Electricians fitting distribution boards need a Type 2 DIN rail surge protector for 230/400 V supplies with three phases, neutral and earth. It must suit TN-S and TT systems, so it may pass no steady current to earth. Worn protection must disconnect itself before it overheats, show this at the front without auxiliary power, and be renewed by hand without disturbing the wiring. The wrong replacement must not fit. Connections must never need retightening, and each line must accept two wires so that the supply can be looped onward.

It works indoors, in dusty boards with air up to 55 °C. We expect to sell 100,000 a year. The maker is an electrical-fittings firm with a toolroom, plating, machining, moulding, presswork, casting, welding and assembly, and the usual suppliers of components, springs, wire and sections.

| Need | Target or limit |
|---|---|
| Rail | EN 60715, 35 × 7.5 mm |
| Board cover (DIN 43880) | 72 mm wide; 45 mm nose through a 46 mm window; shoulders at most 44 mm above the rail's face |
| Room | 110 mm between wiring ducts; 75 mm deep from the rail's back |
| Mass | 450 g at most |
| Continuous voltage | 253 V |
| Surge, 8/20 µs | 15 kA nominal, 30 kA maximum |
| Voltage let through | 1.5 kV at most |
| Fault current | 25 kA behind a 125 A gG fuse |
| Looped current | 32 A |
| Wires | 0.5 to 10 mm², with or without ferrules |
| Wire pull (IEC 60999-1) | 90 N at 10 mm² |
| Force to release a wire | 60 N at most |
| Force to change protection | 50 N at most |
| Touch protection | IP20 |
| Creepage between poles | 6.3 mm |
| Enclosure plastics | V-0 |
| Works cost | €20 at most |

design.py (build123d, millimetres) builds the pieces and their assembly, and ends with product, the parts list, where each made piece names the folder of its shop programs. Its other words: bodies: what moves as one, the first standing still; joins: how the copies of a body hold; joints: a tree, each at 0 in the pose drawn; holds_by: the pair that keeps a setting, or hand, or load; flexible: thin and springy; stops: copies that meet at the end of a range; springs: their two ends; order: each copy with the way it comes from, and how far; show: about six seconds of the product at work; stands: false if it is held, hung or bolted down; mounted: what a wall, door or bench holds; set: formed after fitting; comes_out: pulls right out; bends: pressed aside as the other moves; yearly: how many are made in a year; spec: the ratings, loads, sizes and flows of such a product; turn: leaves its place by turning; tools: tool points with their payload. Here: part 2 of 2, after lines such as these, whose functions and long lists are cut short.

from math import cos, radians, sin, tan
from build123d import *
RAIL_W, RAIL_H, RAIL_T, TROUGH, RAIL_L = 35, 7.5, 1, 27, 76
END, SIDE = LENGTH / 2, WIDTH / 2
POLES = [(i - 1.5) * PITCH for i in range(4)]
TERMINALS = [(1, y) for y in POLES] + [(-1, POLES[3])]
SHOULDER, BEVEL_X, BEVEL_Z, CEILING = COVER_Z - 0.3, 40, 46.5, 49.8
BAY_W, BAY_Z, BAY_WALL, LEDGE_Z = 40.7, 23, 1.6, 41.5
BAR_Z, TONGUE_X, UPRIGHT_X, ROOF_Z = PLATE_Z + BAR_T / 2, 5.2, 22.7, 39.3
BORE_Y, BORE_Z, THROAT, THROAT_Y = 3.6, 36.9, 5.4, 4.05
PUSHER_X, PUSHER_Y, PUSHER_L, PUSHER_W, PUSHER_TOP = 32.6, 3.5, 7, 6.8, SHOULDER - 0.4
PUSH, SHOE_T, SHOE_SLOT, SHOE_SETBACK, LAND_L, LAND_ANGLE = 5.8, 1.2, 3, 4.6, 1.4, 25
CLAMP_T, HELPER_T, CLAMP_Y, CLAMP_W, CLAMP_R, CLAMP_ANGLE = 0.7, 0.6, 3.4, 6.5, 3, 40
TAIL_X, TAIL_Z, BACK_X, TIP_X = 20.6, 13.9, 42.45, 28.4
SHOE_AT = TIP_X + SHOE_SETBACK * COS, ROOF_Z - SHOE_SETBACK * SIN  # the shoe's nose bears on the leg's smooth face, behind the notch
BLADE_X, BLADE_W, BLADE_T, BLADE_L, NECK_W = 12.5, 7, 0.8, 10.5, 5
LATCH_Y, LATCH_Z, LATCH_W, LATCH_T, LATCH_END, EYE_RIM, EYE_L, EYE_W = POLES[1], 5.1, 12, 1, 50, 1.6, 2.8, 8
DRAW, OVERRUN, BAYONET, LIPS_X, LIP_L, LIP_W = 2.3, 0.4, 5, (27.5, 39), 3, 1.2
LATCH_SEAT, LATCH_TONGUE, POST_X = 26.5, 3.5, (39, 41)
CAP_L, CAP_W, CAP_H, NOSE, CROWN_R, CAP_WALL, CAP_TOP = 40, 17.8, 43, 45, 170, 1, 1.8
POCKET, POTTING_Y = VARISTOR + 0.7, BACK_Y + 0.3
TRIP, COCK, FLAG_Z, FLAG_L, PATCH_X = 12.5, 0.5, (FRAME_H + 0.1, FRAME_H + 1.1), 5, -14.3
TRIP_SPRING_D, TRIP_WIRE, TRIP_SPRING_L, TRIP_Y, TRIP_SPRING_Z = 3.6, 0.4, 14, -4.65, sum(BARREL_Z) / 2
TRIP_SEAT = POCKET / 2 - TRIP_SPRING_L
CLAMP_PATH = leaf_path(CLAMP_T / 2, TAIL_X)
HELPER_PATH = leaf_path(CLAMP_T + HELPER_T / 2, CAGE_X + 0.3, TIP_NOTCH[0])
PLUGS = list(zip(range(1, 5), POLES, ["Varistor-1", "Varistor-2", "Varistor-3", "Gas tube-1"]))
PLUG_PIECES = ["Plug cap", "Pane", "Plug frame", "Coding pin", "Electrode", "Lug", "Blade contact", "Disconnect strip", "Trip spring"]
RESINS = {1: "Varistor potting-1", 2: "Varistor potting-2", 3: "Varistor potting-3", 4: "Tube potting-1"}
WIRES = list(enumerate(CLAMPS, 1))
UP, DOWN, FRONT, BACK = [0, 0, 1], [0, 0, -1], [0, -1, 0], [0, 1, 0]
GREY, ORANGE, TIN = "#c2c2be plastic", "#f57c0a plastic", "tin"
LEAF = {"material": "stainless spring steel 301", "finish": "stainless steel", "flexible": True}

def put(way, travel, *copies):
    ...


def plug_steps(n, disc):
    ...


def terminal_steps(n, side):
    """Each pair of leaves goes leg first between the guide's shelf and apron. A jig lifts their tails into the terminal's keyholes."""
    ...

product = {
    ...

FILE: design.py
    "pieces": {
        "Housing": {"folder": "housing", "material": "PA6-GF30 V0", "finish": GREY},
        "Bottom insert": {"folder": "insert", "material": "PA6-GF30 V0", "finish": GREY},
        "Wire guide": {"folder": "wire_guide", "material": "PA6 V0", "finish": GREY},
        "Pusher": {"folder": "pusher", "material": "PA6-GF30 V0", "finish": ORANGE},
        "Left pusher": {"folder": "left_pusher", "material": "PA6-GF30 V0", "finish": ORANGE},
        "Terminal": {"folder": "terminal", "material": "copper CuCr1Zr", "finish": TIN},
        "Neutral bar": {"folder": "neutral_bar", "material": "copper ETP", "finish": TIN},
        "Socket contact": {"folder": "socket", "material": "beryllium copper", "finish": TIN, "flexible": True},
        "Clamp spring": {"folder": "clamp_spring", **LEAF},
        "Left clamp spring": {"folder": "left_clamp_spring", **LEAF},
        "Helper leaf": {"folder": "helper_leaf", **LEAF},
        "Rail latch": {"folder": "latch", "material": "steel C45", "finish": "zinc steel"},
        "Latch spring": {"folder": "latch_spring", "material": "stainless steel 304", "finish": "stainless steel"},
        "Plug cap": {"folder": "cap", "material": "PA6 V0", "finish": "#dde1e3 plastic"},
        "Pane": {"folder": "pane", "material": "PC V0", "finish": "clear"},
        "Plug frame": {"folder": "frame", "material": "PBT-GF30 V0", "finish": "#6f7477 plastic", "set": True},
        "Coding pin": {"folder": "coding_pin", "material": "PA6 V0", "finish": GREY, "flexible": True},
        "Trip slide": {"folder": "trip_slide", "material": "PBT-GF30 V0", "finish": "#d0201a plastic"},
        "Trip spring": {"folder": "trip_spring", "material": "stainless steel 304", "finish": "stainless steel"},
        "Electrode": {"folder": "electrode", "material": "copper CuCr1Zr", "finish": TIN},
        "Lug": {"folder": "lug", "material": "copper ETP", "finish": TIN},
        "Blade contact": {"folder": "blade", "material": "copper CuCr1Zr", "finish": TIN},
        "Disconnect strip": {"folder": "disconnect_strip", "material": "beryllium copper", "finish": TIN, "flexible": True},
        "Varistor potting": {"folder": "varistor_potting", "material": "cast polyurethane", "finish": "black plastic"},
        "Tube potting": {"folder": "tube_potting", "material": "cast polyurethane", "finish": "black plastic"},
        "Varistor": {"bought": "zinc oxide varistor disc 34 x 34 x 4, 275 V 40 kA 0.1 W, silvered faces and coated rim",
                     "material": "ceramic ZnO varistor", "finish": "#2c5aa0 paint", "grams": 25},
        "Gas tube": {"bought": "gas discharge tube 30 x 4, 264 V 40 kA", "material": "ceramic Al2O3", "finish": "white paint", "grams": 12},
        "DIN rail": {"bought": "DIN rail EN 60715 TH 35 x 7.5", "material": "galvanised steel DX51D", "finish": "zinc steel", "grams": 25},
    },
    "bodies": {
        "base": ["Housing-1"],
        "latch": ["Rail latch-1"],
        **{f"pusher {n}": [pusher] for n, (*_, pusher, _) in WIRES},
        **{f"plug {n}": [f"{piece}-{n}" for piece in PLUG_PIECES] + [disc, RESINS[n]] for n, _, disc in PLUGS},
        **{f"slide {n}": [f"Trip slide-{n}"] for n, _, _ in PLUGS},
    },
    "joins": [  # laser welds; tin-silver solder on the discs, and on the strip tin-bismuth, which melts at 138 C
        ["Bottom insert-1", "Housing-1", "snap"],
        # rigid hooks take one lip of the rail, and the sprung latch snaps in behind the other
        ["DIN rail-1", "Bottom insert-1", "snap"], ["DIN rail-1", "Rail latch-1", "snap"],
        ["Neutral bar-1", "Terminal-4", "weld"],
        *[[f"Socket contact-{n}", f"Terminal-{n}" if n <= 5 else "Neutral bar-1", "weld"] for n in range(1, 9)],
        *[join for n, _, disc in PLUGS for join in (
            [f"Plug cap-{n}", f"Plug frame-{n}", "snap"], [f"Pane-{n}", f"Plug cap-{n}", "snap"],
            [f"Coding pin-{n}", f"Plug frame-{n}", "snap"], [f"Plug frame-{n}", f"Blade contact-{n}", "stake"],
            *[[RESINS[n], potted, "glue"] for potted in (f"Plug frame-{n}", disc, f"Electrode-{n}")],
            [f"Electrode-{n}", disc, "solder"], [f"Lug-{n}", disc, "solder"],
            [f"Disconnect strip-{n}", f"Blade contact-{n}", "weld"], [f"Disconnect strip-{n}", f"Lug-{n}", "solder"])],
    ],
    "joints": [
        {"name": "latch", "type": "slide", "on": "base", "moves": "latch", "at": [END, LATCH_Y, LATCH_Z], "axis": [1, 0, 0], "range": [0, DRAW]},
        *[{"name": f"push {n}", "type": "slide", "on": "base", "moves": f"pusher {n}", "at": [s * PUSHER_X, y + s * k * PUSHER_Y, PUSHER_TOP],
           "axis": DOWN, "range": [0, PUSH]} for n, (s, y, k, *_) in WIRES],
        *[{"name": f"pull {n}", "type": "slide", "on": "base", "moves": f"plug {n}", "at": [0, y, BAY_Z], "axis": UP,
           "range": [0, SHOULDER - BAY_Z + BLADE_L], "comes_out": True, "holds_by": [f"Socket contact-{n}", f"Blade contact-{n}"]} for n, y, _ in PLUGS],
        # a slide runs once, when the solder has melted, and only a jig draws it back by COCK while the plug is built
        *[{"name": f"trip {n}", "type": "slide", "on": f"plug {n}", "moves": f"slide {n}", "at": [0, y + TRIP_Y, BAY_Z + TRIP_SPRING_Z],
           "axis": [-1, 0, 0], "range": [-COCK, TRIP], "holds_by": [f"Disconnect strip-{n}", f"Trip slide-{n}"]} for n, y, _ in PLUGS],
    ],
    # once its solder has melted the strip springs off the lug, and the shutter's bevel wedges it aside if it lags
    "bends": [pair for n, _, _ in PLUGS for pair in ([f"Disconnect strip-{n}", f"Trip slide-{n}"], [f"Coding pin-{n}", "Housing-1"])],
    "stops": [
        {"joint": "latch", "at": 0, "between": ["Rail latch-1", "DIN rail-1"]},
        {"joint": "latch", "at": DRAW, "between": ["Rail latch-1", "Housing-1"]},
        *[{"joint": f"push {n}", "at": at, "between": [pusher, stop]}
          for n, (*_, terminal, pusher, _) in WIRES for at, stop in ((0, "Housing-1"), (PUSH, terminal))],
        *[{"joint": f"pull {n}", "at": 0, "between": [f"Plug cap-{n}", "Housing-1"]} for n, _, _ in PLUGS],
        *[{"joint": f"trip {n}", "at": at, "between": [f"Trip slide-{n}", f"Plug frame-{n}"]} for n, _, _ in PLUGS for at in (-COCK, TRIP)],
    ],
    "springs": [
        {"copy": "Latch spring-1", "from": ["latch", [LATCH_SEAT, LATCH_Y, LATCH_Z + LATCH_T / 2]],
         "to": ["base", [POST_X[0], LATCH_Y, LATCH_Z + LATCH_T / 2]]},
        # the leaves aren't fast to their pusher: the leg slides about 2.5 under the shoe's nose
        *[{"copy": leaf, "from": ["base", [s * path[0][0], y + s * k * CLAMP_Y, path[0][1]]],
           "to": [f"pusher {n}", [s * SHOE_AT[0], y + s * k * SHOE_T, SHOE_AT[1]]]}
          for n, (s, y, k, *_, spring) in WIRES for leaf, path in ((spring, CLAMP_PATH), (f"Helper leaf-{n}", HELPER_PATH))],
        *[{"copy": f"Trip spring-{n}", "from": [f"slide {n}", [TRIP_SEAT, y + TRIP_Y, BAY_Z + TRIP_SPRING_Z]],
           "to": [f"plug {n}", [POCKET / 2, y + TRIP_Y, BAY_Z + TRIP_SPRING_Z]]} for n, y, _ in PLUGS],
    ],
    "order": [
        *[step for n, _, disc in PLUGS for step in plug_steps(n, disc)],
        *[step for n, (side, _) in enumerate(TERMINALS, 1) for step in terminal_steps(n, side)],
        # the latch spring is squeezed to 9 between tongue and post, and let go onto the tongue
        {"group": "bottom", "steps": [{"put": ["Bottom insert-1"]}, {"put": ["Rail latch-1"], "path": [[BAYONET, 0, 0], [0, 0, -12]]},
                                      put(DOWN, 10, "Latch spring-1")]},
        {"put": ["Housing-1"]},
        *[put(DOWN, 60, pusher) for _, (*_, pusher, _) in WIRES],
        *[put(DOWN, 50, f"@terminal {n}") for n in range(1, 6)],
        put(DOWN, 20, "@bottom"),
        *[put(UP, 45, f"@plug {n}") for n, _, _ in PLUGS],
        # in use the rail stays on its board, and the base is hooked on and swung down
        {"put": ["DIN rail-1"], "turn": {"at": [-RAIL_W / 2, 0, RAIL_H], "axis": BACK, "angle": 14}, "path": [[2, 0, -0.6], [0, 0, -15]]},
    ],
    "show": [
        {"move": {"push 1": PUSH, "push 2": PUSH}, "seconds": 0.6}, {"move": {"push 1": 0, "push 2": 0}, "seconds": 0.4},
        {"move": {"trip 1": TRIP}, "seconds": 0.8},
        {"move": {"pull 1": 38}, "seconds": 1.5}, {"move": {"trip 1": 0}, "seconds": 0.3},
        {"move": {"pull 1": 0}, "seconds": 1.2},
        {"move": {"latch": DRAW}, "seconds": 0.6}, {"move": {"latch": 0}, "seconds": 0.3},
    ],
    "stands": False,
    "mounted": ["DIN rail-1"],
    "spec": {
        "mates": [["Bottom insert-1", "DIN foot"], ["DIN rail-1", "DIN rail"]],
        "swap": {"pull": UP, "grip": "Plug cap-1", "live": False, "tools": False},
        # amps: looped through a terminal; ka: behind the board's fuse of 125 A gG at most, or 32 A when looped through
        "volts": 400, "amps": 32, "hz": 50, "ka": 25, "watts_lost": 1.5, "ip": 20, "grams": 380,  # grams: without the rail
        "loads": [{"on": "Terminal-1", "newtons": 90, "way": [1, 0, 0], "at": [TIP_X, POLES[0] + THROAT_Y, ROOF_Z]}],  # pull on a 10 mm2 wire
        "size": [END + LATCH_END, RAIL_L, BAY_Z + CAP_H],
    },
}
